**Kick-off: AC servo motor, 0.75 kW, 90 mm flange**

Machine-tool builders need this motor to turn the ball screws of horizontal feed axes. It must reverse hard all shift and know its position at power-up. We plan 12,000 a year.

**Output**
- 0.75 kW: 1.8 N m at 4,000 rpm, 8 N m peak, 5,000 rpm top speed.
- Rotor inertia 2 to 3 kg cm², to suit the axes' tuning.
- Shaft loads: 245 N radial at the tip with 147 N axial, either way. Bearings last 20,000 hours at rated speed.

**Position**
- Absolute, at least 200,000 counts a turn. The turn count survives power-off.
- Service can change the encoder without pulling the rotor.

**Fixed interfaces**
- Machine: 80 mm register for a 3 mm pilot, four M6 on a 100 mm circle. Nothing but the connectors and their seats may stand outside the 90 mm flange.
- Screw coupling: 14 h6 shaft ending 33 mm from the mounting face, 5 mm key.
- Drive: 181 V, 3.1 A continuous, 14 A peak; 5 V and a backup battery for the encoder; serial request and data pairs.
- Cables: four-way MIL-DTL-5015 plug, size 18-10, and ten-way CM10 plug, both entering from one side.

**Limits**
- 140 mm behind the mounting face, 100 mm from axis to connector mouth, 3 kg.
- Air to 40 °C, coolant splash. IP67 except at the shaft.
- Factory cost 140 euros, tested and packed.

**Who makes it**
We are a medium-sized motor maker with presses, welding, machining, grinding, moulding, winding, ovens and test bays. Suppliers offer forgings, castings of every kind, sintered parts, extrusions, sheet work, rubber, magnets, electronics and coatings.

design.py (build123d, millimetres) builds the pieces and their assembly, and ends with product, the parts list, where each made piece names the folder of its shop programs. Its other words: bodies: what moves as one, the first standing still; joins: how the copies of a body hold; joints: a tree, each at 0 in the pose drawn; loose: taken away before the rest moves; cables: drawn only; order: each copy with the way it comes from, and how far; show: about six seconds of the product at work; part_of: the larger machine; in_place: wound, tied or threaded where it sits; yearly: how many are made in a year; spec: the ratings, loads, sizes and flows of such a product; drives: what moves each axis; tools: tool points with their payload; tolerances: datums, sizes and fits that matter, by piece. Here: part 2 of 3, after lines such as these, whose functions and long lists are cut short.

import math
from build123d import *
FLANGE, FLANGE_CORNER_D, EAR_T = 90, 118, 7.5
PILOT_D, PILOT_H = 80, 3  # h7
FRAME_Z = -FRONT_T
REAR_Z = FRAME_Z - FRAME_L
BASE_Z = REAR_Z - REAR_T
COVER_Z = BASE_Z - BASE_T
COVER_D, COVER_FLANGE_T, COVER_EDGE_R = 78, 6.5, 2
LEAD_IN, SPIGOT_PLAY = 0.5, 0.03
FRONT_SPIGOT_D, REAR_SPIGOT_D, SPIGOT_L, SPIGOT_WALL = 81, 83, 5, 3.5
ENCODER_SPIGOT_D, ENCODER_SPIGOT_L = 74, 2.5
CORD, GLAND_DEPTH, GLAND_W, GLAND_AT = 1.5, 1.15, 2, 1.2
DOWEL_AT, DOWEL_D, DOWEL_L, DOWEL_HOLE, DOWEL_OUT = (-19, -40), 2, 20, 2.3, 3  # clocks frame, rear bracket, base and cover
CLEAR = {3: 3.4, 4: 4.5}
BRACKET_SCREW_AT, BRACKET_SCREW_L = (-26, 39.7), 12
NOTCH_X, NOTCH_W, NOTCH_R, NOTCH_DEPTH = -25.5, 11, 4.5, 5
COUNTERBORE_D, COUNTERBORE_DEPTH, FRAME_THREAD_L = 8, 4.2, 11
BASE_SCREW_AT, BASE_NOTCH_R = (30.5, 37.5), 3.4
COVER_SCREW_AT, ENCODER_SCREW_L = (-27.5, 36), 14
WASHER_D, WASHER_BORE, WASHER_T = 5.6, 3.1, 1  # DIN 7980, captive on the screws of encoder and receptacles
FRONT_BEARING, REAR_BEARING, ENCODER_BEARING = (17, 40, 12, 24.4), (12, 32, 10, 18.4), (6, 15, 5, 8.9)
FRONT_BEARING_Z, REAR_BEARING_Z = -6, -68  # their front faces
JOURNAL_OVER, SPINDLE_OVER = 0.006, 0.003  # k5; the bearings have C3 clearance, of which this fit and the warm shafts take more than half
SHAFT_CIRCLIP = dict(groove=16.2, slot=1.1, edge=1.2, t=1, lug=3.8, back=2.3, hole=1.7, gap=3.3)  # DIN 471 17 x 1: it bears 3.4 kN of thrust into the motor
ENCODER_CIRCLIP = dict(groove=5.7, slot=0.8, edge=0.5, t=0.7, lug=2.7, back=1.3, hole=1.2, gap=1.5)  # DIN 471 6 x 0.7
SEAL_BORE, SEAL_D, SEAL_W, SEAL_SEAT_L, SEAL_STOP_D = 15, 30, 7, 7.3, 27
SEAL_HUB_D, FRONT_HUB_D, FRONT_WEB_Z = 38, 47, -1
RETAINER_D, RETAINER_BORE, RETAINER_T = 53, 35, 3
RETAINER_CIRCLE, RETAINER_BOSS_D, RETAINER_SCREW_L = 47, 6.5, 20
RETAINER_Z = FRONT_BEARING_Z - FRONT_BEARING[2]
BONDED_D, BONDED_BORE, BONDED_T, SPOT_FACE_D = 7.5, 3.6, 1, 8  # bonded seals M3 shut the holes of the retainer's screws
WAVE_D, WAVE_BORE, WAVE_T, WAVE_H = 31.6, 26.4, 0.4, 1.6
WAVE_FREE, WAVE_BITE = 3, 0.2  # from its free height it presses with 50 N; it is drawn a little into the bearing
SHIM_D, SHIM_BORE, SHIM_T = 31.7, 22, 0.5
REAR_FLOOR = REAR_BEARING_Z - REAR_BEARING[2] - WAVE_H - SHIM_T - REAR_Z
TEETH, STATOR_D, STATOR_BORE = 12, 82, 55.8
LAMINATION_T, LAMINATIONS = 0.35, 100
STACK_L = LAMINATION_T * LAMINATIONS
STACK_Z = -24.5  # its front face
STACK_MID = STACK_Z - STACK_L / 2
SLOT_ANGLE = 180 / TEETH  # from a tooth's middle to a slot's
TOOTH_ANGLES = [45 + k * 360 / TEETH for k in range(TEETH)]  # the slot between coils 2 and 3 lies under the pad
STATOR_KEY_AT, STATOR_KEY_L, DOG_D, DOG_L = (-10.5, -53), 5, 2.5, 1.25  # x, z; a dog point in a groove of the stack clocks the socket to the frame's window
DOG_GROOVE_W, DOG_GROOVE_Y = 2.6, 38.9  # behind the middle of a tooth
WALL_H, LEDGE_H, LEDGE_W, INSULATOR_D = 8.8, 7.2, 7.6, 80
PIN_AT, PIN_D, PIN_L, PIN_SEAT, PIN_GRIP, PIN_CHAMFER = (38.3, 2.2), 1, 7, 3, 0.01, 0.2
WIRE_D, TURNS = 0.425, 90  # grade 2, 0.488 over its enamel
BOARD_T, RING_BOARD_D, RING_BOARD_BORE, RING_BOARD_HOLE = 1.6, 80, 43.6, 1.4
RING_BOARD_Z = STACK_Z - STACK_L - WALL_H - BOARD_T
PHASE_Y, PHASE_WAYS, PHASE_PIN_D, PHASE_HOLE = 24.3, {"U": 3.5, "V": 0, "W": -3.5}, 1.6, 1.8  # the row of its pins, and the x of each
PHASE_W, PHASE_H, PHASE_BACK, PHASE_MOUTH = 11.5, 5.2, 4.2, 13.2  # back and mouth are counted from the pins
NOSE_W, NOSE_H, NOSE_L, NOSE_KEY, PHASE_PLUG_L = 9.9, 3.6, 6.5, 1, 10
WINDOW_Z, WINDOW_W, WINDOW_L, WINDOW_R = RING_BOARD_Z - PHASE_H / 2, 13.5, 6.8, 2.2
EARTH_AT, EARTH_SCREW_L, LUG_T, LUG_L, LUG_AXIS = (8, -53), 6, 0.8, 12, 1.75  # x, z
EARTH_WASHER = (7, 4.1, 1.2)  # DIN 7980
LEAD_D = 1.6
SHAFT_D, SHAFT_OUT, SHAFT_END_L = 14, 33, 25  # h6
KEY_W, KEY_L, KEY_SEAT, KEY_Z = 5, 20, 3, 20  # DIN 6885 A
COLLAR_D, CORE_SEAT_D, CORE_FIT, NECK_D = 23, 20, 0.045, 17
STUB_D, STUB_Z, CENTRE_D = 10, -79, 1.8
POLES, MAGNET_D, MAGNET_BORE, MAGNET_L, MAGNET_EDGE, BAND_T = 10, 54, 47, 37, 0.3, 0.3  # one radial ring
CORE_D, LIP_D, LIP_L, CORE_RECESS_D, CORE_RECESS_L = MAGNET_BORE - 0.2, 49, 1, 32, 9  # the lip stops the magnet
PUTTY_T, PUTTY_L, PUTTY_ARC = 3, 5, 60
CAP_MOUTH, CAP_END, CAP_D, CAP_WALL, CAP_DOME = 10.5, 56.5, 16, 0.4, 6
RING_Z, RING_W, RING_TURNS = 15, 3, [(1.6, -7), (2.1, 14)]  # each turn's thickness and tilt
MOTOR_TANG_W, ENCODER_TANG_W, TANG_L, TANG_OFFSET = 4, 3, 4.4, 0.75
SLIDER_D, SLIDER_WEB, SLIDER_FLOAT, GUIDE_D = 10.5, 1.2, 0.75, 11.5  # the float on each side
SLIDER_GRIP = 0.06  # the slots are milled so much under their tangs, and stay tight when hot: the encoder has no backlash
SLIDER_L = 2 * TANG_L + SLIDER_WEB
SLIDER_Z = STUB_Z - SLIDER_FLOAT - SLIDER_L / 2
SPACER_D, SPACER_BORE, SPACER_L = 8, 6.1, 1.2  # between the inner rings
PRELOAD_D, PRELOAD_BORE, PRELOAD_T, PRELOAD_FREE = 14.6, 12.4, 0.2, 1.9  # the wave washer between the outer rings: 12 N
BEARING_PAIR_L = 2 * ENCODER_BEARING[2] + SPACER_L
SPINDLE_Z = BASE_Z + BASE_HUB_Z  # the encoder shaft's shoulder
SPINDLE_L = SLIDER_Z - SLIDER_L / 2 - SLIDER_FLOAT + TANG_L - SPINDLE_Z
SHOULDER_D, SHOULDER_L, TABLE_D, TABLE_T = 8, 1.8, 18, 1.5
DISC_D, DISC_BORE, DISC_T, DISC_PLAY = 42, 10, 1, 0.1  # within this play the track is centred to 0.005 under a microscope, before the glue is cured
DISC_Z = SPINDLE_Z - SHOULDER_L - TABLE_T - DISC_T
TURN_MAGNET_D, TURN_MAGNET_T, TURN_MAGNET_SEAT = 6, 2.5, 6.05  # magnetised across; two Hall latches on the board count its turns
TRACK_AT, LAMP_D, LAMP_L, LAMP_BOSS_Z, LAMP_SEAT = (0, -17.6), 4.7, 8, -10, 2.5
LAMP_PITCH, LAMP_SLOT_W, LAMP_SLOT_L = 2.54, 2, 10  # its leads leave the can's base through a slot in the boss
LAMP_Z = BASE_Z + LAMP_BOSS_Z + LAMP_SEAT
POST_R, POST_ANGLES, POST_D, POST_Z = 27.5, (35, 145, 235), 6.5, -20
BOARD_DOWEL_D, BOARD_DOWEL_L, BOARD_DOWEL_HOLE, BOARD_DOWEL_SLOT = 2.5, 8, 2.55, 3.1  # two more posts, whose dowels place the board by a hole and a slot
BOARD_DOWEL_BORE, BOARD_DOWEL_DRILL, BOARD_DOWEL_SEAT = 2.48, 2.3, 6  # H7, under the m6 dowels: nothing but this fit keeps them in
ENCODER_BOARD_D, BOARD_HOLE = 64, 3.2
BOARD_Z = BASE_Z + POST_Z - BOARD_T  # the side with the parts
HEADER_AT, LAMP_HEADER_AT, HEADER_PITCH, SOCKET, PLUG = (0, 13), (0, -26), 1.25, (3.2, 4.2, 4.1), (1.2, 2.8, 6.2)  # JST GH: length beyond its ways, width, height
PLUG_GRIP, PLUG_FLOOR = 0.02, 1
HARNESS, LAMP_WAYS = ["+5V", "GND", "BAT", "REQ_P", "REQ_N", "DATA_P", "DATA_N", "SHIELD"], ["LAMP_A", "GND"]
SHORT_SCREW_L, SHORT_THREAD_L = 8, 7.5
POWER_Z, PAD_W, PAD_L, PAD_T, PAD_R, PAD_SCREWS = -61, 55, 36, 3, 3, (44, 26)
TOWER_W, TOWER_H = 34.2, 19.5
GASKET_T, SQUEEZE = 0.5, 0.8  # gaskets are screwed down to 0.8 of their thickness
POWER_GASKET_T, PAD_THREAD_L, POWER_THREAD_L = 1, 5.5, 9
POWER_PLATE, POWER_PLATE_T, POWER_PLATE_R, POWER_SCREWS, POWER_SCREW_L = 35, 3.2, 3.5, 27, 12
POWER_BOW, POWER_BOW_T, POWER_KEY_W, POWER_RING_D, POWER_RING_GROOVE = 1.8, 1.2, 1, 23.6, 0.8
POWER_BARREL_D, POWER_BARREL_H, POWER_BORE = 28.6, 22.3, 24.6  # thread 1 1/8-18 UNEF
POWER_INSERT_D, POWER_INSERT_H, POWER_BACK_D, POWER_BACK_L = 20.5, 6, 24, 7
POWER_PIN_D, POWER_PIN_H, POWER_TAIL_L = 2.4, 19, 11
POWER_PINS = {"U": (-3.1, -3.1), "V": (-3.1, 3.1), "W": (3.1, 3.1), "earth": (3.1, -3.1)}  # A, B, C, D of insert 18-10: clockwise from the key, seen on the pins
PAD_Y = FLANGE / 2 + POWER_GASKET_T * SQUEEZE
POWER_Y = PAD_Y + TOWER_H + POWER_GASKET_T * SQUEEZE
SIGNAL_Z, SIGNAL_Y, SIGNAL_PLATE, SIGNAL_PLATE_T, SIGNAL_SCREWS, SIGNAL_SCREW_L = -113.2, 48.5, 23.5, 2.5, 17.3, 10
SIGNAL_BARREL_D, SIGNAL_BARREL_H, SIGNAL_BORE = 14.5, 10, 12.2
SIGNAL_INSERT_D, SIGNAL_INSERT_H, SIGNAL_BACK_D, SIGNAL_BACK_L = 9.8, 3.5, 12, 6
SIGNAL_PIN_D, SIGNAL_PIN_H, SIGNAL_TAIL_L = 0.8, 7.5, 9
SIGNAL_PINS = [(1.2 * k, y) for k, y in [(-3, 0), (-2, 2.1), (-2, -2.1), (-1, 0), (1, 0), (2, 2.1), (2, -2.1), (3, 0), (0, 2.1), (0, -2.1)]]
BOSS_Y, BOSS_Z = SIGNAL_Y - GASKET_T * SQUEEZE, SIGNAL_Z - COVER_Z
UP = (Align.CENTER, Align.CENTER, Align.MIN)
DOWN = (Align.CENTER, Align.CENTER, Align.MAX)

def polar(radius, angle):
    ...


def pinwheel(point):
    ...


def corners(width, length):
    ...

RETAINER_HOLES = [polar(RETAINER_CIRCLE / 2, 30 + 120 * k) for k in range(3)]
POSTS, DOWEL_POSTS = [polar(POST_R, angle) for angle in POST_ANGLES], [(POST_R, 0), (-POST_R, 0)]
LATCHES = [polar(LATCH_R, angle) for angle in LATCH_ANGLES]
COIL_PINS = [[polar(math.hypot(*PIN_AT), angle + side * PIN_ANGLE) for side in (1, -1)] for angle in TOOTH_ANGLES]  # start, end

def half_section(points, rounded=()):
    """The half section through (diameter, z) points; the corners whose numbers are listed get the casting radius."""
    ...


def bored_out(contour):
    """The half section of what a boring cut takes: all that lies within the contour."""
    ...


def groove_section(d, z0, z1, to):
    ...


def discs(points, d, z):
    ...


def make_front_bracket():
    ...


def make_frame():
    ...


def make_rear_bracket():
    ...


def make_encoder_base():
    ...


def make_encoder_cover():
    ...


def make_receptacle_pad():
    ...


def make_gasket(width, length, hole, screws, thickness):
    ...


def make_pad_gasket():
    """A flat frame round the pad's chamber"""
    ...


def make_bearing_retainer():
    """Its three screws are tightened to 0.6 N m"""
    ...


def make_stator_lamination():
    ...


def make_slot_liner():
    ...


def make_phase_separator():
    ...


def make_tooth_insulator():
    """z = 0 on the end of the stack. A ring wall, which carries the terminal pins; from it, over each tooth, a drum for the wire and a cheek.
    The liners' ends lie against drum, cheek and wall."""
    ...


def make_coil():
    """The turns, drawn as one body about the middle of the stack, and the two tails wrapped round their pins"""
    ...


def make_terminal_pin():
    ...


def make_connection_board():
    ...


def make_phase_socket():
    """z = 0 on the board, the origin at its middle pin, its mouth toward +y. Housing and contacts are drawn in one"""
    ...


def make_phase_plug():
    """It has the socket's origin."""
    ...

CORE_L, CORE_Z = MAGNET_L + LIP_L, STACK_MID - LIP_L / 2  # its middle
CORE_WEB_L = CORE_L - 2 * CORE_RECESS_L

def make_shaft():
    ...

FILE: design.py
CORE_RECESS_CUT = [(CORE_RECESS_D + 2 * LEAD_IN, CORE_L / 2), (CORE_RECESS_D, CORE_L / 2 - LEAD_IN), (CORE_RECESS_D, CORE_WEB_L / 2),
                   (CORE_SEAT_D + 2 * LEAD_IN, CORE_WEB_L / 2), (CORE_SEAT_D, CORE_WEB_L / 2 - LEAD_IN)]
CORE_RIM_CUT = [(CORE_D - 2 * LEAD_IN, CORE_L / 2), (CORE_D, CORE_L / 2 - LEAD_IN), (CORE_D, LIP_L - CORE_L / 2), (LIP_D, LIP_L - CORE_L / 2), (LIP_D, -CORE_L / 2)]


def make_rotor_core():
    with BuildPart() as core:
        revolve(half_section([*CORE_RECESS_CUT[::-1], *CORE_RIM_CUT, *[(d, -z) for d, z in CORE_RECESS_CUT]]), Axis.Z)
    return core.part


def make_magnet():
    """A radially oriented ring, bonded with addition-curing silicone adhesive that sets at 130 C, so that the warm core never stretches it.
    It gets its ten poles after that, in a fixture that takes the shaft by its keyway."""
    with BuildPart() as magnet:
        Cylinder(MAGNET_D / 2, MAGNET_L)
        Hole(MAGNET_BORE / 2)
        chamfer(magnet.edges().filter_by(GeomType.CIRCLE), MAGNET_EDGE)
    return magnet.part


def make_balancing_putty():
    """z = 0 on the floor of the core's recess. Its place and amount differ from rotor to rotor"""
    with BuildPart() as putty:
        with BuildSketch(Plane.XZ.rotated((0, 0, -90 - PUTTY_ARC / 2))):
            with Locations((CORE_RECESS_D / 2, 0)):
                RectangleRounded(PUTTY_T, PUTTY_L, 0.8, align=(Align.MAX, Align.MIN))
        revolve(axis=Axis.Z, revolution_arc=PUTTY_ARC)
    return putty.part


def make_ring(outside, bore, length, edge=0):
    with BuildPart() as ring:
        Cylinder(outside / 2, length, align=UP)
        if edge:
            chamfer(ring.edges().filter_by(GeomType.CIRCLE), edge)
        Hole(bore / 2)
    return ring.part


def make_magnet_band():
    return make_ring(MAGNET_D + 2 * BAND_T, MAGNET_D, MAGNET_L)


# ---- Encoder
MOTOR_SLOT, ENCODER_SLOT = MOTOR_TANG_W - SLIDER_GRIP, ENCODER_TANG_W - SLIDER_GRIP


def coupling_slider_moulding():
    """The middle of an Oldham coupling: two slots at right angles, their mouths flared."""
    end, floor = SLIDER_L / 2, SLIDER_WEB / 2 + 0.2
    with BuildPart() as moulding:
        for way in (1, -1):
            extrude(discs([(0, 0)], SLIDER_D, 0), amount=end, dir=(0, 0, way), taper=1)
        for plane, way, half in ((Plane.YZ, 1, MOTOR_SLOT / 2), (Plane.XZ, -1, ENCODER_SLOT / 2)):
            flank = [(half + LEAD_IN, end), (half - 0.2, end - LEAD_IN - 0.2), (half - 0.3, floor)]
            with BuildSketch(plane):
                Polygon(*[(TANG_OFFSET + x, way * z) for x, z in flank], *[(TANG_OFFSET - x, way * z) for x, z in flank[::-1]], align=None)
            extrude(amount=SLIDER_D, both=True, mode=Mode.SUBTRACT)
    return moulding.part


def make_coupling_slider():
    with BuildPart() as slider:
        add(coupling_slider_moulding())
        with Locations((0, TANG_OFFSET, SLIDER_WEB / 2)):
            Box(2 * SLIDER_D, MOTOR_SLOT, SLIDER_L, align=UP, mode=Mode.SUBTRACT)
        with Locations((TANG_OFFSET, 0, -SLIDER_WEB / 2)):
            Box(ENCODER_SLOT, 2 * SLIDER_D, SLIDER_L, align=DOWN, mode=Mode.SUBTRACT)
    return slider.part


SPINDLE_D, TABLE_Z, DISC_PILOT_D = ENCODER_BEARING[0] + SPINDLE_OVER, -SHOULDER_L - TABLE_T, DISC_BORE - DISC_PLAY
SPINDLE_END = TABLE_Z - DISC_T - 0.3
SPINDLE_CUT = [(SPINDLE_D - 2 * LEAD_IN, SPINDLE_L), (SPINDLE_D, SPINDLE_L - LEAD_IN), (SPINDLE_D, 0), (SHOULDER_D, 0), (SHOULDER_D, -SHOULDER_L), (TABLE_D, -SHOULDER_L), (TABLE_D, TABLE_Z)]
SPINDLE_GROOVE = (ENCODER_CIRCLIP["groove"], BEARING_PAIR_L, BEARING_PAIR_L + ENCODER_CIRCLIP["slot"])
TABLE_CUT = [(DISC_PILOT_D - 0.6, SPINDLE_END), (DISC_PILOT_D, SPINDLE_END + 0.3), (DISC_PILOT_D, TABLE_Z)]


def make_encoder_shaft():
    """z = 0 on the shoulder that meets the rear bearing."""
    with BuildPart() as shaft:
        revolve(half_section([(0, SPINDLE_L), *SPINDLE_CUT, *TABLE_CUT[::-1], (0, SPINDLE_END)]), Axis.Z)
        revolve(groove_section(*SPINDLE_GROOVE, SHOULDER_D), Axis.Z, mode=Mode.SUBTRACT)
        extrude(discs([(0, 0)], TURN_MAGNET_SEAT, SPINDLE_END), amount=TURN_MAGNET_T, mode=Mode.SUBTRACT)
        with Locations(*[(TANG_OFFSET + side * (ENCODER_TANG_W + STUB_D) / 2, 0, SPINDLE_L) for side in (1, -1)]):
            Box(STUB_D, STUB_D, TANG_L, align=DOWN, mode=Mode.SUBTRACT)
    return shaft.part


def make_bearing_spacer():
    return make_ring(SPACER_D, SPACER_BORE, SPACER_L)


def on_board(point):
    """The encoder board lies with its parts toward the cover, so its x runs against the motor's."""
    return -point[0], point[1]


def make_encoder_board():
    with BuildPart() as board:
        with BuildSketch():
            Circle(ENCODER_BOARD_D / 2)
            for points, d in ((POSTS, BOARD_HOLE), (DOWEL_POSTS[:1], BOARD_DOWEL_HOLE)):
                with Locations(*map(on_board, points)):
                    Circle(d / 2, mode=Mode.SUBTRACT)
            with Locations(on_board(DOWEL_POSTS[1])):
                SlotOverall(BOARD_DOWEL_SLOT, BOARD_DOWEL_HOLE, mode=Mode.SUBTRACT)
        extrude(amount=BOARD_T)
    return board.part


def make_board_socket(ways):
    row = len(ways) * HEADER_PITCH
    with BuildPart() as socket:
        Box(row + SOCKET[0], *SOCKET[1:], align=UP)
        with Locations((0, 0, PLUG_FLOOR)):
            Box(row + PLUG[0], *PLUG[1:], align=UP, mode=Mode.SUBTRACT)
            Box(0.4 * row + 0.2, SOCKET[1] / 2 - 0.3, PLUG[2], align=(Align.CENTER, Align.MIN, Align.MIN), mode=Mode.SUBTRACT)  # the key
    return socket.part


def make_cable_plug(ways):
    row = len(ways) * HEADER_PITCH
    with BuildPart() as plug:
        Box(row + PLUG[0] + PLUG_GRIP, *PLUG[1:], align=UP)
        Box(0.4 * row, SOCKET[1] / 2 - 0.4, PLUG[2], align=(Align.CENTER, Align.MIN, Align.MIN))
    return plug.part


def make_hall_latch():
    """SOT-23; body and leads are drawn in one"""
    with BuildPart() as latch:
        Box(2.9, 1.3, 1.1, align=UP)
        with Locations((-0.95, -0.6, 0), (0.95, -0.6, 0), (0, 0.6, 0)):
            Box(0.4, 1.2, 0.15, align=UP)
    return latch.part


def make_encoder_lamp():
    with BuildPart() as lamp:
        Cylinder(LAMP_D / 2 - 0.02, LAMP_L, align=DOWN)
        fillet(lamp.edges().sort_by(Axis.Z)[0], 1.8)
    return lamp.part


# ---- Bought parts
def make_cap_screw(d, length):
    """ISO 4762."""
    head, key = {3: (5.5, 2.5), 4: (7, 3)}[d]
    with BuildPart() as screw:
        revolve(half_section([(0, d), (0.9 * head, d), (head, 0.9 * d), (head, 0), (d, 0), (d, 0.12 * d - length), (0.76 * d, -length), (0, -length)]), Axis.Z)
        with BuildSketch(Plane.XY.offset(d)):
            RegularPolygon(key / 2, 6, major_radius=False)
        extrude(amount=-0.55 * d, mode=Mode.SUBTRACT)
    return screw.part


def make_pan_screw(d, length):
    """ISO 7045, cross recess."""
    head, height = {3: (5.6, 2.4), 4: (8, 3.1)}[d]
    with BuildPart() as screw:
        Cylinder(head / 2, height, align=UP)
        fillet(screw.edges().sort_by(Axis.Z)[-1], 0.5 * height)
        revolve(half_section([(0, 0), (d, 0), (d, 0.12 * d - length), (0.76 * d, -length), (0, -length)]), Axis.Z)
        for plane in (Plane.XZ, Plane.YZ):
            with BuildSketch(plane):
                Polygon((-0.55 * d, height), (-0.15 * d, 0.35 * height), (0.15 * d, 0.35 * height), (0.55 * d, height), align=None)
            extrude(amount=0.12 * d, both=True, mode=Mode.SUBTRACT)
    return screw.part


def make_dog_screw():
    """ISO 4028, M4; z = 0 on its top."""
    thread = STATOR_KEY_L - DOG_L
    with BuildPart() as screw:
        revolve(half_section([(0, 0), (3.2, 0), (4, -0.4), (4, 0.4 - thread), (3.2, -thread), (DOG_D, -thread), (DOG_D, -STATOR_KEY_L), (0, -STATOR_KEY_L)]), Axis.Z)
        with BuildSketch():
            RegularPolygon(1, 6, major_radius=False)
        extrude(amount=-1.5, mode=Mode.SUBTRACT)
    return screw.part


def ball_track(bearing, play=0):
    bore, outside, width, _ = bearing
    with BuildSketch(Plane.XZ) as track:
        with Locations(((bore + outside) / 4, width / 2)):
            Circle(0.145 * (outside - bore) + play)
    return track.sketch


def make_inner_ring(bearing):
    bore, _, width, ring = bearing
    with BuildPart() as inner:
        revolve(half_section([(ring, 0), (ring, width), (bore + 0.6, width), (bore, width - 0.3), (bore, 0.3), (bore + 0.6, 0)]), Axis.Z)
        revolve(ball_track(bearing, 0.03), Axis.Z, mode=Mode.SUBTRACT)
    return inner.part


def make_outer_ring(bearing):
    """The outer ring, with the row of balls and the seals in one"""
    _, outside, width, ring = bearing
    with BuildPart() as outer:
        add(make_ring(outside, ring + 0.5, width, 0.3))
        revolve(ball_track(bearing), Axis.Z)
    return outer.part


def make_o_ring(bore):
    with BuildPart() as ring:
        Torus((bore + CORD) / 2, CORD / 2)
    return ring.part


def make_oil_seal():
    """Type A: z = 0 on its closed back. The sprung lip faces the machine, so that oil and coolant press it shut; it is greased at assembly."""
    r, h, w = SEAL_BORE / 2, (SEAL_D - SEAL_BORE) / 2, SEAL_W
    case = [(0.93, 0), (1, 0.1), (1, 0.9), (0.93, 1), (0.76, 1), (0.72, 0.95), (0.72, 0.28)]
    lip = [(0.3, 0.28), (0.25, 0.42), (0.3, 0.56), (0.3, 0.76), (0.36, 0.8), (0.36, 0.88), (0.3, 0.95), (0.23, 0.95), (0, 0.72), (0.205, 0.28), (0.22, 0)]
    with BuildPart() as seal:
        with BuildSketch(Plane.XZ):
            with BuildLine():
                Polyline(*[(r + a * h, b * w) for a, b in case], *[(r + a * w, b * w) for a, b in lip], close=True)
            make_face()
            with Locations((r + 0.34 * w, 0.66 * w)):
                Circle(0.07 * w)
        revolve(axis=Axis.Z)
    return seal.part


def make_wave_washer(outside, bore, thickness, height):
    wave = (height + WAVE_BITE - thickness) / 2
    edges = [Edge.make_spline([(*polar(d / 2, a), wave + wave * math.cos(math.radians(3 * a))) for a in range(0, 360, 10)], periodic=True) for d in (bore, outside)]
    with BuildPart() as washer:
        extrude(Face.make_surface_from_curves(*edges), amount=thickness, dir=(0, 0, 1))
    return washer.part


def make_circlip(groove, t, lug, back, hole, gap, **_):
    """DIN 471, sprung into its groove; it thins toward its lugs."""
    inner, across = groove / 2, gap / 2 + hole
    down = math.sqrt((inner + lug - hole) ** 2 - across ** 2)
    with BuildPart() as circlip:
        with BuildSketch() as flat:
            with Locations((0, 0.2 * back)):
                Circle(inner + 0.8 * back)
            with Locations((-across, -0.6 * inner), (across, -0.6 * inner)):
                Rectangle(2 * hole, inner + lug, align=(Align.CENTER, Align.MAX))
            Circle(inner + lug, mode=Mode.INTERSECT)
            Circle(inner, mode=Mode.SUBTRACT)
            Rectangle(gap, inner + 2 * lug, align=(Align.CENTER, Align.MAX), mode=Mode.SUBTRACT)
            fillet(flat.vertices(), 0.15 * back)
            with Locations((-across, -down), (across, -down)):
                Circle(hole / 2, mode=Mode.SUBTRACT)
        extrude(amount=t)
    return circlip.part


def make_key():
    with BuildPart() as key:
        with BuildSketch():
            SlotOverall(KEY_L, KEY_W)
        extrude(amount=KEY_W)
        chamfer(key.edges().filter_by(Plane.XY), 0.3)
    return key.part


def make_chamfered_pin(d, length):
    """A dowel, or a disc magnet."""
    with BuildPart() as pin:
        Cylinder(d / 2, length, align=UP)
        chamfer(pin.edges().filter_by(GeomType.CIRCLE), 0.2)
    return pin.part


def make_earth_lug():
    with BuildPart() as lug:
        with BuildSketch():
            Circle(4)
            Rectangle(LUG_L - 4, 3, align=(Align.MIN, Align.CENTER))
            Circle(4.3 / 2, mode=Mode.SUBTRACT)
        extrude(amount=LUG_T)
        with BuildSketch(Plane.YZ.offset(LUG_L - 5)):
            with Locations((0, LUG_AXIS)):
                Circle(1.7)
                Circle(0.9, mode=Mode.SUBTRACT)
        extrude(amount=5)
    return lug.part


def make_power_shell():
    """z = 0 under the plate; the key and the low, bowed lip lie toward the shaft."""
    half, side = POWER_PLATE / 2, POWER_PLATE / 2 - POWER_PLATE_R
    with BuildPart() as shell:
        with BuildSketch():
            RectangleRounded(POWER_PLATE, POWER_PLATE, POWER_PLATE_R)
        extrude(amount=POWER_PLATE_T)
        fillet(shell.edges().group_by(Axis.Z)[-1], 0.5)
        with BuildSketch():
            with BuildLine():
                ThreePointArc((-side, -half), (0, -half - POWER_BOW), (side, -half))
                Line((side, -half), (-side, -half))
            make_face()
        extrude(amount=POWER_BOW_T)
        with Locations(*corners(POWER_SCREWS, POWER_SCREWS)):
            Hole(CLEAR[3] / 2)
        revolve(half_section([(0, -POWER_BACK_L), (POWER_BACK_D, -POWER_BACK_L), (POWER_BACK_D, 1), (POWER_BARREL_D - 1.6, 1), (POWER_BARREL_D - 1.6, 5.5), (POWER_BARREL_D, 6.3),
                              (POWER_BARREL_D, POWER_BARREL_H), (0, POWER_BARREL_H)], rounded=(6,)), Axis.Z)
        revolve(bored_out([(POWER_BORE + 0.6, POWER_BARREL_H), (POWER_BORE, POWER_BARREL_H - 0.3), (POWER_BORE, POWER_INSERT_H), (POWER_INSERT_D, POWER_INSERT_H),
                           (POWER_INSERT_D, -POWER_BACK_L)]), Axis.Z, mode=Mode.SUBTRACT)
        # the gap round the ring that holds the insert, and the key
        revolve(groove_section(POWER_RING_D, POWER_INSERT_H, POWER_INSERT_H - POWER_RING_GROOVE, POWER_BORE), Axis.Z, mode=Mode.SUBTRACT)
        with BuildSketch(Plane.XY.offset(POWER_INSERT_H)):
            with Locations((0, -POWER_BORE / 2 + 0.6)):
                SlotOverall(2.8, POWER_KEY_W, rotation=90)
        extrude(amount=POWER_BARREL_H - POWER_INSERT_H - 1.5)
    return shell.part


def make_signal_shell():
    with BuildPart() as shell:
        with BuildSketch():
            RectangleRounded(SIGNAL_PLATE, SIGNAL_PLATE, 3)
            with Locations(*corners(SIGNAL_SCREWS, SIGNAL_SCREWS)):
                Circle(CLEAR[3] / 2, mode=Mode.SUBTRACT)
        extrude(amount=SIGNAL_PLATE_T)
        chamfer(shell.faces().sort_by(Axis.Z)[-1].outer_wire().edges(), 0.3)
        revolve(half_section([(0, -SIGNAL_BACK_L), (SIGNAL_BACK_D, -SIGNAL_BACK_L), (SIGNAL_BACK_D, 1), (SIGNAL_BARREL_D, 1), (SIGNAL_BARREL_D, SIGNAL_BARREL_H - 0.3),
                              (SIGNAL_BARREL_D - 0.6, SIGNAL_BARREL_H), (0, SIGNAL_BARREL_H)]), Axis.Z)
        # three lugs that the plug locks behind, and three keys in the bore
        with BuildSketch(Plane.XY.offset(SIGNAL_PLATE_T + 3)):
            with PolarLocations(SIGNAL_BARREL_D / 2, 3, -5):
                Rectangle(1.4, 4)
        extrude(amount=2.5)
        revolve(bored_out([(SIGNAL_BORE, SIGNAL_BARREL_H), (SIGNAL_BORE, SIGNAL_INSERT_H), (SIGNAL_INSERT_D, SIGNAL_INSERT_H), (SIGNAL_INSERT_D, -SIGNAL_BACK_L)]), Axis.Z, mode=Mode.SUBTRACT)
        with BuildSketch(Plane.XY.offset(SIGNAL_INSERT_H)):
            for angle in (-90, 60, 170):
                with Locations(polar(SIGNAL_BORE / 2 - 0.2, angle)):
                    SlotOverall(1.8, 0.9, rotation=angle)
        extrude(amount=SIGNAL_BARREL_H - SIGNAL_INSERT_H - 1)
    return shell.part


def make_insert(d, back, height, pins, pin_d, collar_d=0):
    with BuildPart() as insert:
        extrude(discs([(0, 0)], d, -back), amount=back + height)
        if collar_d:
            extrude(discs(pins, collar_d, height), amount=1.2, taper=15)
        with Locations(*pins):
            Hole(pin_d / 2)
    return insert.part


def make_contact(d, tail, height):
    with BuildPart() as contact:
        extrude(discs([(0, 0)], d, -tail), amount=tail + height)
        fillet(contact.edges().sort_by(Axis.Z)[-1], 0.45 * d)
    return contact.part


def cap_outline(grow, z=0):
    """The soft cap's section where it is stretched over shaft and key."""
    r, crest = SHAFT_D / 2, SHAFT_D / 2 - KEY_SEAT + KEY_W
    corner = (KEY_W / 2, crest)
    touch = polar(r, math.degrees(math.atan2(crest, KEY_W / 2) - math.acos(r / math.hypot(*corner))))
    with BuildSketch(Plane.XY.offset(z)) as shape:
        with BuildLine():
            ThreePointArc(touch, (0, -r), (-touch[0], touch[1]))
            Polyline((-touch[0], touch[1]), (-corner[0], crest), corner, touch)
        make_face()
        if grow:
            offset(amount=grow)
    return shape.sketch


def cap_tip(less):
    """The half section of the cap beyond the shaft, where it is round and a little wider."""
    r, neck = CAP_D / 2 - less, SHAFT_D / 2 + CAP_WALL - less - 0.05
    with BuildSketch(Plane.XZ) as tip:
        with BuildLine():
            Polyline((r, CAP_END - CAP_DOME), (r - 0.3, SHAFT_OUT + 3), (neck, SHAFT_OUT - 2), (0, SHAFT_OUT - 2), (0, CAP_END - less))
            EllipticalCenterArc((0, CAP_END - CAP_DOME), r, CAP_DOME - less, start_angle=0, arc_size=90)
        make_face()
    return tip.sketch


def make_shipping_cap():
    """It has the motor's z."""
    with BuildPart() as cap:
        extrude(cap_outline(CAP_WALL, CAP_MOUTH), amount=SHAFT_OUT - CAP_MOUTH, dir=(0, 0, 1))
        revolve(cap_tip(0), Axis.Z)
        revolve(cap_tip(CAP_WALL), Axis.Z, mode=Mode.SUBTRACT)
        extrude(cap_outline(0, CAP_MOUTH), amount=SHAFT_OUT - CAP_MOUTH - CAP_WALL, dir=(0, 0, 1), mode=Mode.SUBTRACT)
        extrude(discs([(0, 0)], SHAFT_D, CAP_MOUTH), amount=SHAFT_OUT - CAP_MOUTH + 1, mode=Mode.SUBTRACT)
    return cap.part


def ring_turn(thickness, tilt):
    with BuildPart() as turn:
        extrude(cap_outline(CAP_WALL + thickness), amount=2 * RING_W, both=True)
        Box(2 * CAP_D, 2 * CAP_D, RING_W, rotation=(0, tilt, 0), mode=Mode.INTERSECT)
        fillet([edge for edge in turn.edges() if abs(edge.tangent_at(0.5).Z) < 0.9], 0.35 * RING_W)
    return turn.part


def make_cap_ring():
    """A rubber band, doubled: its two turns cross round the cap's mouth."""
    with BuildPart() as ring:
        for turn in RING_TURNS:
            add(ring_turn(*turn))
        extrude(cap_outline(CAP_WALL), amount=2 * RING_W, both=True, mode=Mode.SUBTRACT)
    return ring.part


# ---- Where things stand: the motor lies on a flat, shaft along +x, receptacles toward -y
MOTOR = Plane(origin=(0, 0, FLANGE / 2), x_dir=(0, 0, 1), z_dir=(1, 0, 0)).location
FLIP = Rot(180, 0, 0)


def at(z, point=(0, 0)):
    return MOTOR * Pos(*point, z)


def on_side(y, z, point=(0, 0)):
    """A place on the receptacles' side, its z pointing outward."""
    return MOTOR * Pos(0, y, z) * Rot(-90, 0, 0) * Pos(*point, 0)


TOOTH_PLACES = [at(STACK_MID) * Rot(0, 0, angle) for angle in TOOTH_ANGLES]
SLOT_PLACES = [tooth * Rot(0, 0, SLOT_ANGLE) for tooth in TOOTH_PLACES]
PHASE_PLACE = at(RING_BOARD_Z, (0, PHASE_Y)) * Rot(0, 180, 0)
EARTH_PLACE = on_side(FLANGE / 2, EARTH_AT[1], (EARTH_AT[0], 0)) * Rot(0, 0, 180)
ENCODER_BEARING_PLACES = [at(SPINDLE_Z + ENCODER_BEARING[2] + SPACER_L), at(SPINDLE_Z)]

if __name__ == "__main__":
    lamination, liner, separator, insulator = make_stator_lamination(), make_slot_liner(), make_phase_separator(), make_tooth_insulator()
    coil, pin, putty, board_dowel = make_coil(), make_terminal_pin(), make_balancing_putty(), make_chamfered_pin(BOARD_DOWEL_D, BOARD_DOWEL_L)
    bracket_screw, base_screw, cover_screw = make_cap_screw(4, BRACKET_SCREW_L), make_cap_screw(3, ENCODER_SCREW_L), make_pan_screw(3, ENCODER_SCREW_L)
    retainer_screw, pad_screw, power_screw = make_cap_screw(3, RETAINER_SCREW_L), make_cap_screw(3, SHORT_SCREW_L), make_cap_screw(3, POWER_SCREW_L)
    short_screw, washer, encoder_o_ring = make_pan_screw(3, SHORT_SCREW_L), make_ring(WASHER_D, WASHER_BORE, WASHER_T), make_o_ring(ENCODER_SPIGOT_D)
    small_inner, small_outer = make_inner_ring(ENCODER_BEARING), make_outer_ring(ENCODER_BEARING)
    power_pin, signal_pin = make_contact(POWER_PIN_D, POWER_TAIL_L, POWER_PIN_H), make_contact(SIGNAL_PIN_D, SIGNAL_TAIL_L, SIGNAL_PIN_H)

    bonded_seal, signal_screw, hall_latch = make_ring(BONDED_D, BONDED_BORE, BONDED_T), make_pan_screw(3, SIGNAL_SCREW_L), make_hall_latch()
    sunk = (1 - SQUEEZE) / 2  # what a gasket gives on each side
    assembly = Compound(children=[
        at(FRAME_Z) * make_frame(),  # Frame-1
        at(0) * make_front_bracket(),  # Front bracket-1
        at(REAR_Z) * make_rear_bracket(),  # Rear bracket-1
        *[at(-NOTCH_DEPTH, p) * bracket_screw for p in pinwheel(BRACKET_SCREW_AT)],  # Bracket screw
        *[at(BASE_Z + COUNTERBORE_DEPTH, p) * FLIP * bracket_screw for p in pinwheel(BRACKET_SCREW_AT)],  # Bracket screw
        at(FRAME_Z - GLAND_AT - GLAND_W / 2) * make_o_ring(FRONT_SPIGOT_D - 2.5),  # Front O-ring-1
        at(REAR_Z + GLAND_AT + GLAND_W / 2) * make_o_ring(REAR_SPIGOT_D - 2.5),  # Rear O-ring-1
        at(REAR_Z + DOWEL_OUT - DOWEL_L, DOWEL_AT) * make_chamfered_pin(DOWEL_D, DOWEL_L),  # Dowel-1
        *[TOOTH_PLACES[0] * Pos(0, 0, k * LAMINATION_T - STACK_L / 2) * lamination for k in range(LAMINATIONS)],  # Stator lamination
        *[TOOTH_PLACES[0] * turn * Pos(0, 0, STACK_L / 2) * insulator for turn in (Rot(), FLIP)],  # Tooth insulator
        *[slot * liner for slot in SLOT_PLACES],  # Slot liner
        *[slot * separator for slot in SLOT_PLACES],  # Phase separator
        *[tooth * coil for tooth in TOOTH_PLACES],  # Coil
        *[at(STACK_Z - STACK_L - LEDGE_H + PIN_SEAT, p) * FLIP * pin for pair in COIL_PINS for p in pair],  # Terminal pin
        at(RING_BOARD_Z) * make_connection_board(),  # Connection board-1
        PHASE_PLACE * make_phase_socket(),  # Phase socket-1
        PHASE_PLACE * make_phase_plug(),  # Phase plug-1
        on_side(DOG_GROOVE_Y + STATOR_KEY_L, STATOR_KEY_AT[1], (STATOR_KEY_AT[0], 0)) * make_dog_screw(),  # Stator key screw-1
        EARTH_PLACE * make_earth_lug(),  # Earth terminal-1
        EARTH_PLACE * Pos(0, 0, LUG_T) * make_ring(*EARTH_WASHER),  # Earth washer-1
        EARTH_PLACE * Pos(0, 0, LUG_T + EARTH_WASHER[2]) * make_pan_screw(4, EARTH_SCREW_L),  # Earth screw-1
        at(0) * make_shaft(),  # Shaft-1
        at(CORE_Z) * make_rotor_core(),  # Rotor core-1
        at(STACK_MID) * make_magnet(),  # Magnet-1
        at(STACK_MID - MAGNET_L / 2) * make_magnet_band(),  # Magnet band-1
        *[at(CORE_Z) * Rot(0, turn, 0) * Pos(0, 0, CORE_WEB_L / 2) * putty for turn in (0, 180)],  # Balancing putty
        on_side(SHAFT_D / 2 - KEY_SEAT, KEY_Z) * Rot(0, 0, 90) * make_key(),  # Key-1
        at(RETAINER_Z) * make_inner_ring(FRONT_BEARING),  # Front bearing inner ring-1
        at(RETAINER_Z) * make_outer_ring(FRONT_BEARING),  # Front bearing outer ring-1
        at(RETAINER_Z - RETAINER_T) * make_bearing_retainer(),  # Bearing retainer-1
        *[at(FRONT_WEB_Z - BONDED_T, p) * bonded_seal for p in RETAINER_HOLES],  # Bonded seal
        *[at(FRONT_WEB_Z, p) * retainer_screw for p in RETAINER_HOLES],  # Retainer screw
        at(FRONT_BEARING_Z) * make_circlip(**SHAFT_CIRCLIP),  # Shaft circlip-1
        at(PILOT_H - SEAL_SEAT_L) * make_oil_seal(),  # Oil seal-1
        at(REAR_BEARING_Z - REAR_BEARING[2]) * make_inner_ring(REAR_BEARING),  # Rear bearing inner ring-1
        at(REAR_BEARING_Z - REAR_BEARING[2]) * make_outer_ring(REAR_BEARING),  # Rear bearing outer ring-1
        at(REAR_Z + REAR_FLOOR + SHIM_T) * make_wave_washer(WAVE_D, WAVE_BORE, WAVE_T, WAVE_H),  # Wave washer-1
        at(REAR_Z + REAR_FLOOR) * make_ring(SHIM_D, SHIM_BORE, SHIM_T),  # Shim-1
        at(SLIDER_Z) * make_coupling_slider(),  # Coupling slider-1
        at(BASE_Z) * make_encoder_base(),  # Encoder base-1
        *[at(COVER_Z, p) * FLIP * washer for p in pinwheel(BASE_SCREW_AT)],  # Spring washer
        *[at(COVER_Z - WASHER_T, p) * FLIP * base_screw for p in pinwheel(BASE_SCREW_AT)],  # Base screw
        *[at(z) * encoder_o_ring for z in (BASE_Z + GLAND_DEPTH / 2, COVER_Z - GLAND_DEPTH / 2)],  # Encoder O-ring
        *[place * small_inner for place in ENCODER_BEARING_PLACES],  # Encoder bearing inner ring
        *[place * small_outer for place in ENCODER_BEARING_PLACES],  # Encoder bearing outer ring
        at(SPINDLE_Z + ENCODER_BEARING[2]) * make_bearing_spacer(),  # Bearing spacer-1
        at(SPINDLE_Z + ENCODER_BEARING[2]) * make_wave_washer(PRELOAD_D, PRELOAD_BORE, PRELOAD_T, SPACER_L),  # Encoder wave washer-1
        at(SPINDLE_Z) * make_encoder_shaft(),  # Encoder shaft-1
        at(SPINDLE_Z + BEARING_PAIR_L) * make_circlip(**ENCODER_CIRCLIP),  # Encoder circlip-1
        at(SPINDLE_Z + SPINDLE_END) * make_chamfered_pin(TURN_MAGNET_D, TURN_MAGNET_T),  # Turn magnet-1
        at(DISC_Z) * make_ring(DISC_D, DISC_BORE, DISC_T),  # Encoder disc-1
        at(LAMP_Z, TRACK_AT) * make_encoder_lamp(),  # Encoder lamp-1
        *[at(BASE_Z + POST_Z + BOARD_DOWEL_SEAT, p) * FLIP * board_dowel for p in DOWEL_POSTS],  # Board dowel
        at(BASE_Z + POST_Z) * Rot(0, 180, 0) * make_encoder_board(),  # Encoder board-1
        *[at(BOARD_Z, p) * FLIP * hall_latch for p in LATCHES],  # Hall latch
        at(BOARD_Z, HEADER_AT) * FLIP * make_board_socket(HARNESS),  # Harness socket-1
        at(BOARD_Z - PLUG_FLOOR, HEADER_AT) * FLIP * make_cable_plug(HARNESS),  # Harness plug-1
        at(BOARD_Z, LAMP_HEADER_AT) * FLIP * make_board_socket(LAMP_WAYS),  # Lamp socket-1
        at(BOARD_Z - PLUG_FLOOR, LAMP_HEADER_AT) * FLIP * make_cable_plug(LAMP_WAYS),  # Lamp plug-1
        *[at(BOARD_Z, p) * FLIP * short_screw for p in POSTS],  # Board screw
        at(COVER_Z) * make_encoder_cover(),  # Encoder cover-1
        *[at(COVER_Z - COVER_FLANGE_T, p) * FLIP * washer for p in pinwheel(COVER_SCREW_AT)],  # Spring washer
        *[at(COVER_Z - COVER_FLANGE_T - WASHER_T, p) * FLIP * cover_screw for p in pinwheel(COVER_SCREW_AT)],  # Cover screw
        on_side(BOSS_Y - sunk * GASKET_T, SIGNAL_Z) * make_gasket(SIGNAL_PLATE - 0.5, SIGNAL_PLATE - 0.5, SIGNAL_BACK_D + 0.5, (SIGNAL_SCREWS,) * 2, GASKET_T),  # Encoder receptacle gasket-1
        on_side(SIGNAL_Y, SIGNAL_Z) * make_signal_shell(),  # Encoder receptacle shell-1
        on_side(SIGNAL_Y, SIGNAL_Z) * make_insert(SIGNAL_INSERT_D, SIGNAL_BACK_L, SIGNAL_INSERT_H, SIGNAL_PINS, SIGNAL_PIN_D),  # Encoder receptacle insert-1
        *[on_side(SIGNAL_Y, SIGNAL_Z, p) * signal_pin for p in SIGNAL_PINS],  # Encoder receptacle contact
        *[on_side(SIGNAL_Y + SIGNAL_PLATE_T, SIGNAL_Z, p) * washer for p in corners(SIGNAL_SCREWS, SIGNAL_SCREWS)],  # Encoder receptacle washer
        *[on_side(SIGNAL_Y + SIGNAL_PLATE_T + WASHER_T, SIGNAL_Z, p) * signal_screw for p in corners(SIGNAL_SCREWS, SIGNAL_SCREWS)],  # Encoder receptacle screw
        on_side(FLANGE / 2 - sunk * POWER_GASKET_T, POWER_Z) * make_pad_gasket(),  # Pad gasket-1
        on_side(PAD_Y, POWER_Z) * make_receptacle_pad(),  # Receptacle pad-1
        *[on_side(PAD_Y + PAD_T, POWER_Z, p) * pad_screw for p in corners(*PAD_SCREWS)],  # Pad screw
        on_side(PAD_Y + TOWER_H - sunk * POWER_GASKET_T, POWER_Z) * make_gasket(TOWER_W, TOWER_W, POWER_BACK_D + 1, (POWER_SCREWS,) * 2, POWER_GASKET_T),  # Power receptacle gasket-1
        on_side(POWER_Y, POWER_Z) * make_power_shell(),  # Power receptacle shell-1
        on_side(POWER_Y, POWER_Z) * make_insert(POWER_INSERT_D, POWER_BACK_L, POWER_INSERT_H, list(POWER_PINS.values()), POWER_PIN_D, 5),  # Power receptacle insert-1
        *[on_side(POWER_Y, POWER_Z, p) * power_pin for p in POWER_PINS.values()],  # Power receptacle contact
        *[on_side(POWER_Y + POWER_PLATE_T, POWER_Z, p) * washer for p in corners(POWER_SCREWS, POWER_SCREWS)],  # Power receptacle washer
        *[on_side(POWER_Y + POWER_PLATE_T + WASHER_T, POWER_Z, p) * power_screw for p in corners(POWER_SCREWS, POWER_SCREWS)],  # Power receptacle screw
        at(0) * make_shipping_cap(),  # Shipping cap-1
        at(RING_Z) * make_cap_ring(),  # Cap ring-1
    ])


# ---- The product, in the shop's frame
def copies(name, first, last=None):
    return [f"{name}-{k}" for k in range(first, (last or first) + 1)]


def world(x, y, z):
    return [z, -y, FLANGE / 2 + x]


def way(x, y, z):
    return [z, -y, x]


FRONT, REAR, SIDE = way(0, 0, 1), way(0, 0, -1), way(0, 1, 0)


def put(names, side, travel):
    return {"put": [names] if isinstance(names, str) else names, "from": side, "travel": travel}


def tooth_joins(tooth):
    """Varnish bonds each coil to the insulators, and to the liners and separators of its two slots."""
    coil, pins = f"Coil-{tooth + 1}", copies("Terminal pin", 2 * tooth + 1, 2 * tooth + 2)
    films = [f"{name}-{slot % TEETH + 1}" for name in ("Slot liner", "Phase separator") for slot in (tooth - 1, tooth)]
    return [*([coil, name, "glue"] for name in (*INSULATORS, *films)),
            *([pin, name, how] for pin in pins for name, how in ((INSULATORS[1], "press"), (coil, "solder"), ("Connection board-1", "solder")))]


def lead(d, colour, *points):
    return {"d": d, "finish": colour + " plastic", "through": [["stator", world(*place), way(*heading)] for place, heading in points]}


# Each power lead lies in a loop in the pad's chamber, which is the slack to hold the pad aside: x, y, z ahead of the receptacle's axis, and the heading there
POWER_LOOPS = {
    "U": [((8.2, 55.8, -8.7), (0.5, 0.6, 0.6)), ((12, 56.3, -2.3), (0.2, -0.5, 0.8)), ((8.3, 49.2, 2.6), (-0.8, -0.7, 0.1)), ((1, 48.7, 3.9), (-0.9, 0.5, 0.1))],
    "V": [((8, 55.3, -5.6), (0.6, 0.2, 0.8)), ((7.1, 52.6, 6.8), (-0.7, -0.2, 0.7)), ((-4.1, 49.6, 7.7), (-0.6, -0.2, -0.7)), ((-5, 49.6, 0.3), (0.4, 0.4, -0.9))],
    "W": [((-10.2, 55.8, -1.8), (-0.1, 0.2, 1)), ((-1.4, 53.8, 10.6), (1, 0.1, 0.2)), ((11.9, 50.1, 3.4), (-0.1, -0.5, -0.9)), ((7.9, 48.8, -1.6), (-0.8, 0.2, -0.5))],
    "earth": [((-9.9, 47.2, 6), (-0.8, 0.1, -0.6)), ((-12.2, 48.7, -2.1), (0.1, 0.1, -1)), ((-6.4, 48.7, -8.2), (1, -0.1, -0.1)), ((1.2, 48.2, -2.9), (0.4, 0.2, 0.9))]}
PLUG_TOP = BOARD_Z - PLUG_FLOOR - PLUG[2]


def power_lead(pin, colour, start):
    """From the plug or the earth terminal, round its loop, to the solder cup of its pin."""
    x, back = POWER_PINS[pin]
    loop = [((across, y, POWER_Z + ahead), heading) for (across, y, ahead), heading in POWER_LOOPS[pin]]
    return lead(LEAD_D, colour, start, *loop, ((x, POWER_Y - POWER_TAIL_L, POWER_Z - back), (0, 1, 0)))


def phase_lead(phase, colour):
    return power_lead(phase, colour, ((PHASE_WAYS[phase], PHASE_Y + PHASE_MOUTH + PHASE_PLUG_L, WINDOW_Z), (0, 1, 0)))


def earth_lead():
    return power_lead("earth", "green", ((EARTH_AT[0] - LUG_L, FLANGE / 2 + LUG_AXIS, EARTH_AT[1]), (-1, 0, 0)))


def plug_way(ways, net):
    """The x of a net's way from the middle of its plug; the ways count along the encoder board's x."""
    return on_board(((ways.index(net) - (len(ways) - 1) / 2) * HEADER_PITCH, 0))[0]


def signal_lead(net, colour):
    """From the receptacle's pin to its way in the plug, in a loop behind the board: about 100 mm, to plug in with the cover held aside."""
    (x, back), way_x = SIGNAL_PINS[HARNESS.index(net)], HEADER_AT[0] + plug_way(HARNESS, net)
    z, turn = PLUG_TOP - 3, 12
    return lead(0.7, colour, ((x, SIGNAL_Y - SIGNAL_TAIL_L, SIGNAL_Z - back), (0, -1, 0)), ((turn, 22 - way_x, z + 2), (1, 0, 0)), ((2 * turn - way_x, 0, z), (0, -1, 0)),
                ((turn, way_x - turn, z), (-1, 0, 0)), ((way_x, 0, z), (0, 1, 0)), ((way_x, HEADER_AT[1] - 3, z), (0, 1, 0)), ((way_x, HEADER_AT[1], PLUG_TOP), (0, 0, 1)))


def lamp_lead(net, side, colour):
    """Out of the can's base, along the slot in its boss, round the board's edge and into the plug."""
    x, y, bend, edge = LAMP_HEADER_AT[0] + plug_way(LAMP_WAYS, net), TRACK_AT[1] + side * LAMP_PITCH / 2, 2.55 + 0.4 * side, -ENCODER_BOARD_D / 2 - 1.2
    z, arch = LAMP_Z + bend, (LAMP_HEADER_AT[1] - edge) / 2
    return lead(0.7, colour, ((0, y, LAMP_Z), (0, 0, 1)), ((0, y - bend, z), (0, -1, 0)), ((x, edge + arch, z), (0, -1, 0)), ((x, edge, z - arch), (0, 0, -1)),
                ((x, edge, PLUG_TOP), (0, 0, -1)), ((x, edge + arch, PLUG_TOP - arch), (0, 1, 0)), ((x, LAMP_HEADER_AT[1], PLUG_TOP), (0, 0, 1)))


def fit(d, z, size, **more):
    return {"at": [d / 2, 0, z], "size": size, **more}


def level(d, z, place=0.05):
    """A face across the axis whose distance from the piece's seat is held."""
    return {"at": [d / 2, 0, z], "place": place}


def made(name, material, finish):
    return {name: {"folder": name.lower().replace(" ", "_"), "material": material, "finish": finish}}


def bought(name, what, material, finish, grams, **more):
    return {name: {"bought": what, "material": material, "finish": finish, "grams": grams, **more}}


PAINT = "#4b4a53 paint"
SPRING_WASHER = "captive spring washer M3, 3.1 x 5.6 x 1"
BEARINGS = [("Front bearing", "6203 2RZ C3", FRONT_BEARING), ("Rear bearing", "6201 2RZ C3", REAR_BEARING), ("Encoder bearing", "696 2Z C3", ENCODER_BEARING)]
POWER_RECEPTACLE = "panel receptacle MIL-DTL-5015 18-10P, 4 pins, 500 V 23 A, IP67"
SIGNAL_RECEPTACLE = "panel receptacle CM10-R10P, 10 pins, 200 V 3 A, IP67"
POWER_PARTS = ["Power receptacle shell-1", "Power receptacle insert-1", *copies("Power receptacle contact", 1, 4)]
SIGNAL_PARTS = ["Encoder receptacle shell-1", "Encoder receptacle insert-1", *copies("Encoder receptacle contact", 1, 10)]
SHEETS, INSULATORS, PUTTY = copies("Stator lamination", 1, LAMINATIONS), copies("Tooth insulator", 1, 2), copies("Balancing putty", 1, 2)
JOINT_D = FLANGE - 4  # on the joint faces of frame and brackets

product = {
    "name": "AC servo motor 0.75 kW",
    "yearly": 12000,
    "part_of": "machine tool's feed axis, with its servo drive",
    "pieces": {
        **made("Frame", "aluminium 6063-T6", PAINT),
        **made("Front bracket", "aluminium A380", PAINT),
        **made("Rear bracket", "aluminium A380", PAINT),
        **made("Encoder base", "aluminium A380", PAINT),
        **made("Encoder cover", "aluminium A380", PAINT),
        **made("Receptacle pad", "aluminium A380", PAINT),
        **made("Pad gasket", "rubber NBR", "black rubber"),
        **made("Bearing retainer", "structural steel S355", "zinc steel"),
        **made("Stator lamination", "electrical steel M270-35A", "steel"),
        **made("Slot liner", "PET", "white plastic"),
        **made("Phase separator", "PET", "white plastic"),
        **made("Tooth insulator", "PBT-GF30 V0", "#e6dfc8 plastic"),
        **made("Terminal pin", "brass C260", "tin"),
        **made("Connection board", "FR4", "green plastic"),
        **made("Shaft", "steel C45", "bright steel"),
        **made("Rotor core", "free-cutting steel 11SMnPb30", "steel"),
        **made("Coupling slider", "acetal (POM)", "white plastic"),
        **made("Encoder shaft", "stainless steel 303", "stainless steel"),
        **made("Bearing spacer", "stainless steel 303", "stainless steel"),
        **made("Encoder board", "FR4", "green plastic"),
        **bought("Coil", f"enamelled copper winding wire {WIRE_D} mm, grade 2, class F, {TURNS} turns, 1.18 ohm", "copper", "copper", 12.3),
        **bought("Magnet", f"radial ring magnet NdFeB N38SH, {MAGNET_D} x {MAGNET_BORE} x {MAGNET_L}, {POLES} poles, nickel-plated", "neodymium", "nickel", 154),
        **bought("Balancing putty", "epoxy resin balancing compound", "resin", "#3f6fb5 plastic", 0.45),
        **bought("Magnet band", "aramid roving in epoxy, wound 0.3 thick", "aramid fabric", "#c9a227 plastic", 2.6),
        **bought("Key", "parallel key DIN6885 A 5 x 5 x 20, steel C45", "steel C45", "bright steel", 3.7),
        **{f"{name} {ring} ring": {"bought": f"deep groove ball bearing {kind}, greased and sealed, {bore} x {outside} x {width}", "material": "bearing steel 100Cr6", "finish": "steel"}
           for name, kind, (bore, outside, width, _) in BEARINGS for ring in ("inner", "outer")},
        **bought("Wave washer", f"wave spring washer for bearing 6201, {WAVE_D} x {WAVE_BORE} x {WAVE_T}, free height {WAVE_FREE}, 50 N", "spring steel", "bright steel", 0.74, flexible=True),
        **bought("Encoder wave washer", f"wave spring washer for bearing 696, {PRELOAD_D} x {PRELOAD_BORE} x {PRELOAD_T}, free height {PRELOAD_FREE}, 12 N", "spring steel", "bright steel", 0.074, flexible=True),
        **bought("Shaft circlip", "shaft circlip DIN 471 17 x 1, groove 16.2 x 1.1", "spring steel", "blackened spring steel", 0.833, flexible=True),
        **bought("Encoder circlip", "shaft circlip DIN 471 6 x 0.7, groove 5.7 x 0.8", "spring steel", "blackened spring steel", 0.143, flexible=True),
        **bought("Shim", "shim ring 22 x 32 x 0.5, steel, DIN 988", "steel DC01", "bright steel", 1.6),
        **bought("Oil seal", "rotary shaft seal 15 x 30 x 7, type A, fkm", "rubber FKM", "black rubber", 7.9),
        **bought("Bonded seal", "bonded seal M3, 3.6 x 7.5 x 1, nitrile", "steel DC01", "zinc steel", 0.24),
        "Front O-ring": {"bought": "ORING 78.5x1.5"},
        "Rear O-ring": {"bought": "ORING 80.5x1.5"},
        "Encoder O-ring": {"bought": "ORING 74x1.5"},
        "Dowel": {"bought": "ISO2338 2x20"},
        "Board dowel": {"bought": "ISO2338 2.5x8"},
        "Turn magnet": {"bought": "MAGNET 6x2.5, diametral", "finish": "nickel"},
        "Bracket screw": {"bought": "ISO4762 M4x12, thread lock", "finish": PAINT},
        "Retainer screw": {"bought": "ISO4762 M3x20, thread lock"},
        "Base screw": {"bought": "ISO4762 M3x14, thread lock", "finish": PAINT},
        "Cover screw": {"bought": "ISO7045 M3x14, thread lock", "finish": PAINT},
        **bought("Spring washer", SPRING_WASHER, "spring steel", PAINT, 0.13),
        **bought("Power receptacle washer", SPRING_WASHER, "spring steel", "zinc steel", 0.13),
        **bought("Encoder receptacle washer", SPRING_WASHER, "spring steel", "nickel", 0.13),
        "Pad screw": {"bought": "ISO4762 M3x8, thread lock", "finish": PAINT},
        "Power receptacle screw": {"bought": "ISO4762 M3x12, thread lock", "finish": "zinc steel"},
        "Encoder receptacle screw": {"bought": "ISO7045 M3x10, thread lock", "finish": "nickel"},
        "Board screw": {"bought": "ISO7045 M3x8, thread lock"},
        **bought("Stator key screw", "dog point set screw ISO 4028 M4 x 5, thread lock", "alloy steel 42CrMo4", "blackened steel", 0.37,
                 threads=[{"male": True, "d": 4, "pitch": 0.7, "from": [0, 0, 0], "to": [0, 0, DOG_L - STATOR_KEY_L]}]),
        "Earth screw": {"bought": "ISO7045 M4x6"},
        **bought("Earth washer", "spring washer DIN 7980 M4, 4.1 x 7 x 1.2", "spring steel", "zinc steel", 0.24),
        **bought("Earth terminal", "bare ring terminal 1.25 mm2, M4", "copper", "tin", 0.6),
        **bought("Encoder disc", "glass code disc 42 x 10 x 1 for iC-LNB, 1024 lines and 10 absolute tracks", "glass", "clear", 3.3),
        **bought("Phase socket", "board socket AMASS MR30PW-M, side entry, 3 ways, 500 V 15 A, 30 A peak", "PA6-GF30 V0", "yellow plastic", 1.4),
        **bought("Phase plug", "cable plug AMASS MR30-FB, 3 ways, 500 V 15 A, 30 A peak", "PA6-GF30 V0", "yellow plastic", 1.5),
        **bought("Hall latch", "Hall latch SOT-23, 3.3 V, switches below 10 mT", "resin", "black plastic", 0.01),
        **bought("Lamp socket", "board socket JST BM02B-GHS-TBT, 2 ways, 50 V 1 A", "PA6-GF30 V0", "#e6dfc8 plastic", 0.1),
        **bought("Lamp plug", "cable plug JST GHR-02V-S, 2 ways, 50 V 1 A", "PBT-GF30 V0", "white plastic", 0.1),
        **bought("Harness socket", "board socket JST BM08B-GHS-TBT, 8 ways, 50 V 1 A", "PA6-GF30 V0", "#e6dfc8 plastic", 0.25),
        **bought("Harness plug", "cable plug JST GHR-08V-S, 8 ways, 50 V 1 A", "PBT-GF30 V0", "white plastic", 0.25),
        **bought("Encoder lamp", "infrared LED 850 nm 20 mA with collimating lens, 4.7 x 8", "brass C260", "gold", 0.4),
        **bought("Power receptacle shell", POWER_RECEPTACLE, "zinc", "nickel", 42),
        **bought("Power receptacle insert", POWER_RECEPTACLE, "PBT-GF30 V0", "black plastic", 6),
        **bought("Power receptacle contact", POWER_RECEPTACLE, "brass C360", "silver", 1.1),
        **bought("Power receptacle gasket", "flange gasket for receptacle shell size 18, 1 thick", "rubber NBR", "black rubber", 0.9),
        **bought("Encoder receptacle shell", SIGNAL_RECEPTACLE, "zinc", "nickel", 12),
        **bought("Encoder receptacle insert", SIGNAL_RECEPTACLE, "PBT-GF30 V0", "black plastic", 1),
        **bought("Encoder receptacle contact", SIGNAL_RECEPTACLE, "brass C360", "gold", 0.07),
        **bought("Encoder receptacle gasket", "flange gasket for receptacle CM10, 0.5 thick", "rubber NBR", "black rubber", 0.2),
        **bought("Shipping cap", f"soft shaft end cap {SHAFT_D} x {CAP_END - CAP_MOUTH:g}, translucent", "LDPE", "clear", 0.9, flexible=True),
        **bought("Cap ring", "rubber band 3 x 2, in two turns", "rubber NR", "#d9853b rubber", 0.5),
    },
    "bodies": {
        "stator": ["Frame-1"],
        "rotor": ["Shaft-1", "Rotor core-1", "Magnet-1", "Magnet band-1", *PUTTY, "Key-1", "Front bearing inner ring-1", "Shaft circlip-1", "Rear bearing inner ring-1",
                  "Coupling slider-1",  # it also slides a few hundredths across its tangs
                  "Encoder shaft-1", "Encoder disc-1", "Turn magnet-1", *copies("Encoder bearing inner ring", 1, 2), "Bearing spacer-1", "Encoder circlip-1"],
        "cap": ["Shipping cap-1", "Cap ring-1"],
    },
    "joins": [
        *([a, b, "glue"] for a, b in zip(SHEETS, SHEETS[1:])),  # baked together by their bonding varnish
        [SHEETS[LAMINATIONS // 2], "Frame-1", "press"], [SHEETS[0], "Frame-1", "glue"],  # the whole stack is shrunk in and bonded, not these sheets alone
        [INSULATORS[0], SHEETS[-1], "glue"], [INSULATORS[1], SHEETS[0], "glue"], *(join for tooth in range(TEETH) for join in tooth_joins(tooth)),
        ["Phase socket-1", "Connection board-1", "solder"], ["Phase plug-1", "Phase socket-1", "press"],
        ["Rotor core-1", "Shaft-1", "press"], ["Key-1", "Shaft-1", "press"],
        *([name, "Rotor core-1", "glue"] for name in ("Magnet-1", *PUTTY)), ["Magnet-1", "Magnet band-1", "glue"],
        ["Front bearing inner ring-1", "Shaft-1", "press"], ["Rear bearing inner ring-1", "Shaft-1", "press"],
        ["Oil seal-1", "Front bracket-1", "press"], ["Dowel-1", "Rear bracket-1", "press"],
        *([ring, "Encoder shaft-1", "press"] for ring in copies("Encoder bearing inner ring", 1, 2)),
        *([ring, "Encoder base-1", "glue"] for ring in copies("Encoder bearing outer ring", 1, 2)),
        *([f"{name} socket-1", "Encoder board-1", "solder"] for name in ("Harness", "Lamp")),
        *([latch, "Encoder board-1", "solder"] for latch in copies("Hall latch", 1, 2)),
        *([f"{name} plug-1", f"{name} socket-1", "press"] for name in ("Harness", "Lamp")),  # these plugs also latch
        *([dowel, "Encoder base-1", "press"] for dowel in copies("Board dowel", 1, 2)),
        ["Encoder disc-1", "Encoder shaft-1", "glue"], ["Turn magnet-1", "Encoder shaft-1", "glue"], ["Encoder lamp-1", "Encoder base-1", "glue"],
        # each receptacle is bought with its insert and contacts fixed in the shell
        *([parts[1], part, "press"] for parts in (POWER_PARTS, SIGNAL_PARTS) for part in (parts[0], *parts[2:])),
        ["Cap ring-1", "Shipping cap-1", "press"],  # stretched over the cap
    ],
    "joints": [{"name": "shaft", "type": "hinge", "on": "stator", "moves": "rotor", "at": world(0, 0, 0), "axis": FRONT},
               # the shipping cap sticks on the shaft, and is pulled off and laid aside before the motor runs
               {"name": "cap off", "type": "slide", "on": "stator", "moves": "cap", "at": world(0, 0, SHAFT_OUT), "axis": FRONT, "range": [0, 60], "loose": True}],
    "drives": [{"joint": "shaft", "by": ["Coil-1", "Rotor core-1"], "rated": 1.8, "peak": 8, "speed": 30000, "brake": False}],
    "tools": [{"on": "Shaft-1", "at": world(0, 0, SHAFT_OUT), "payload_kg": 25}],
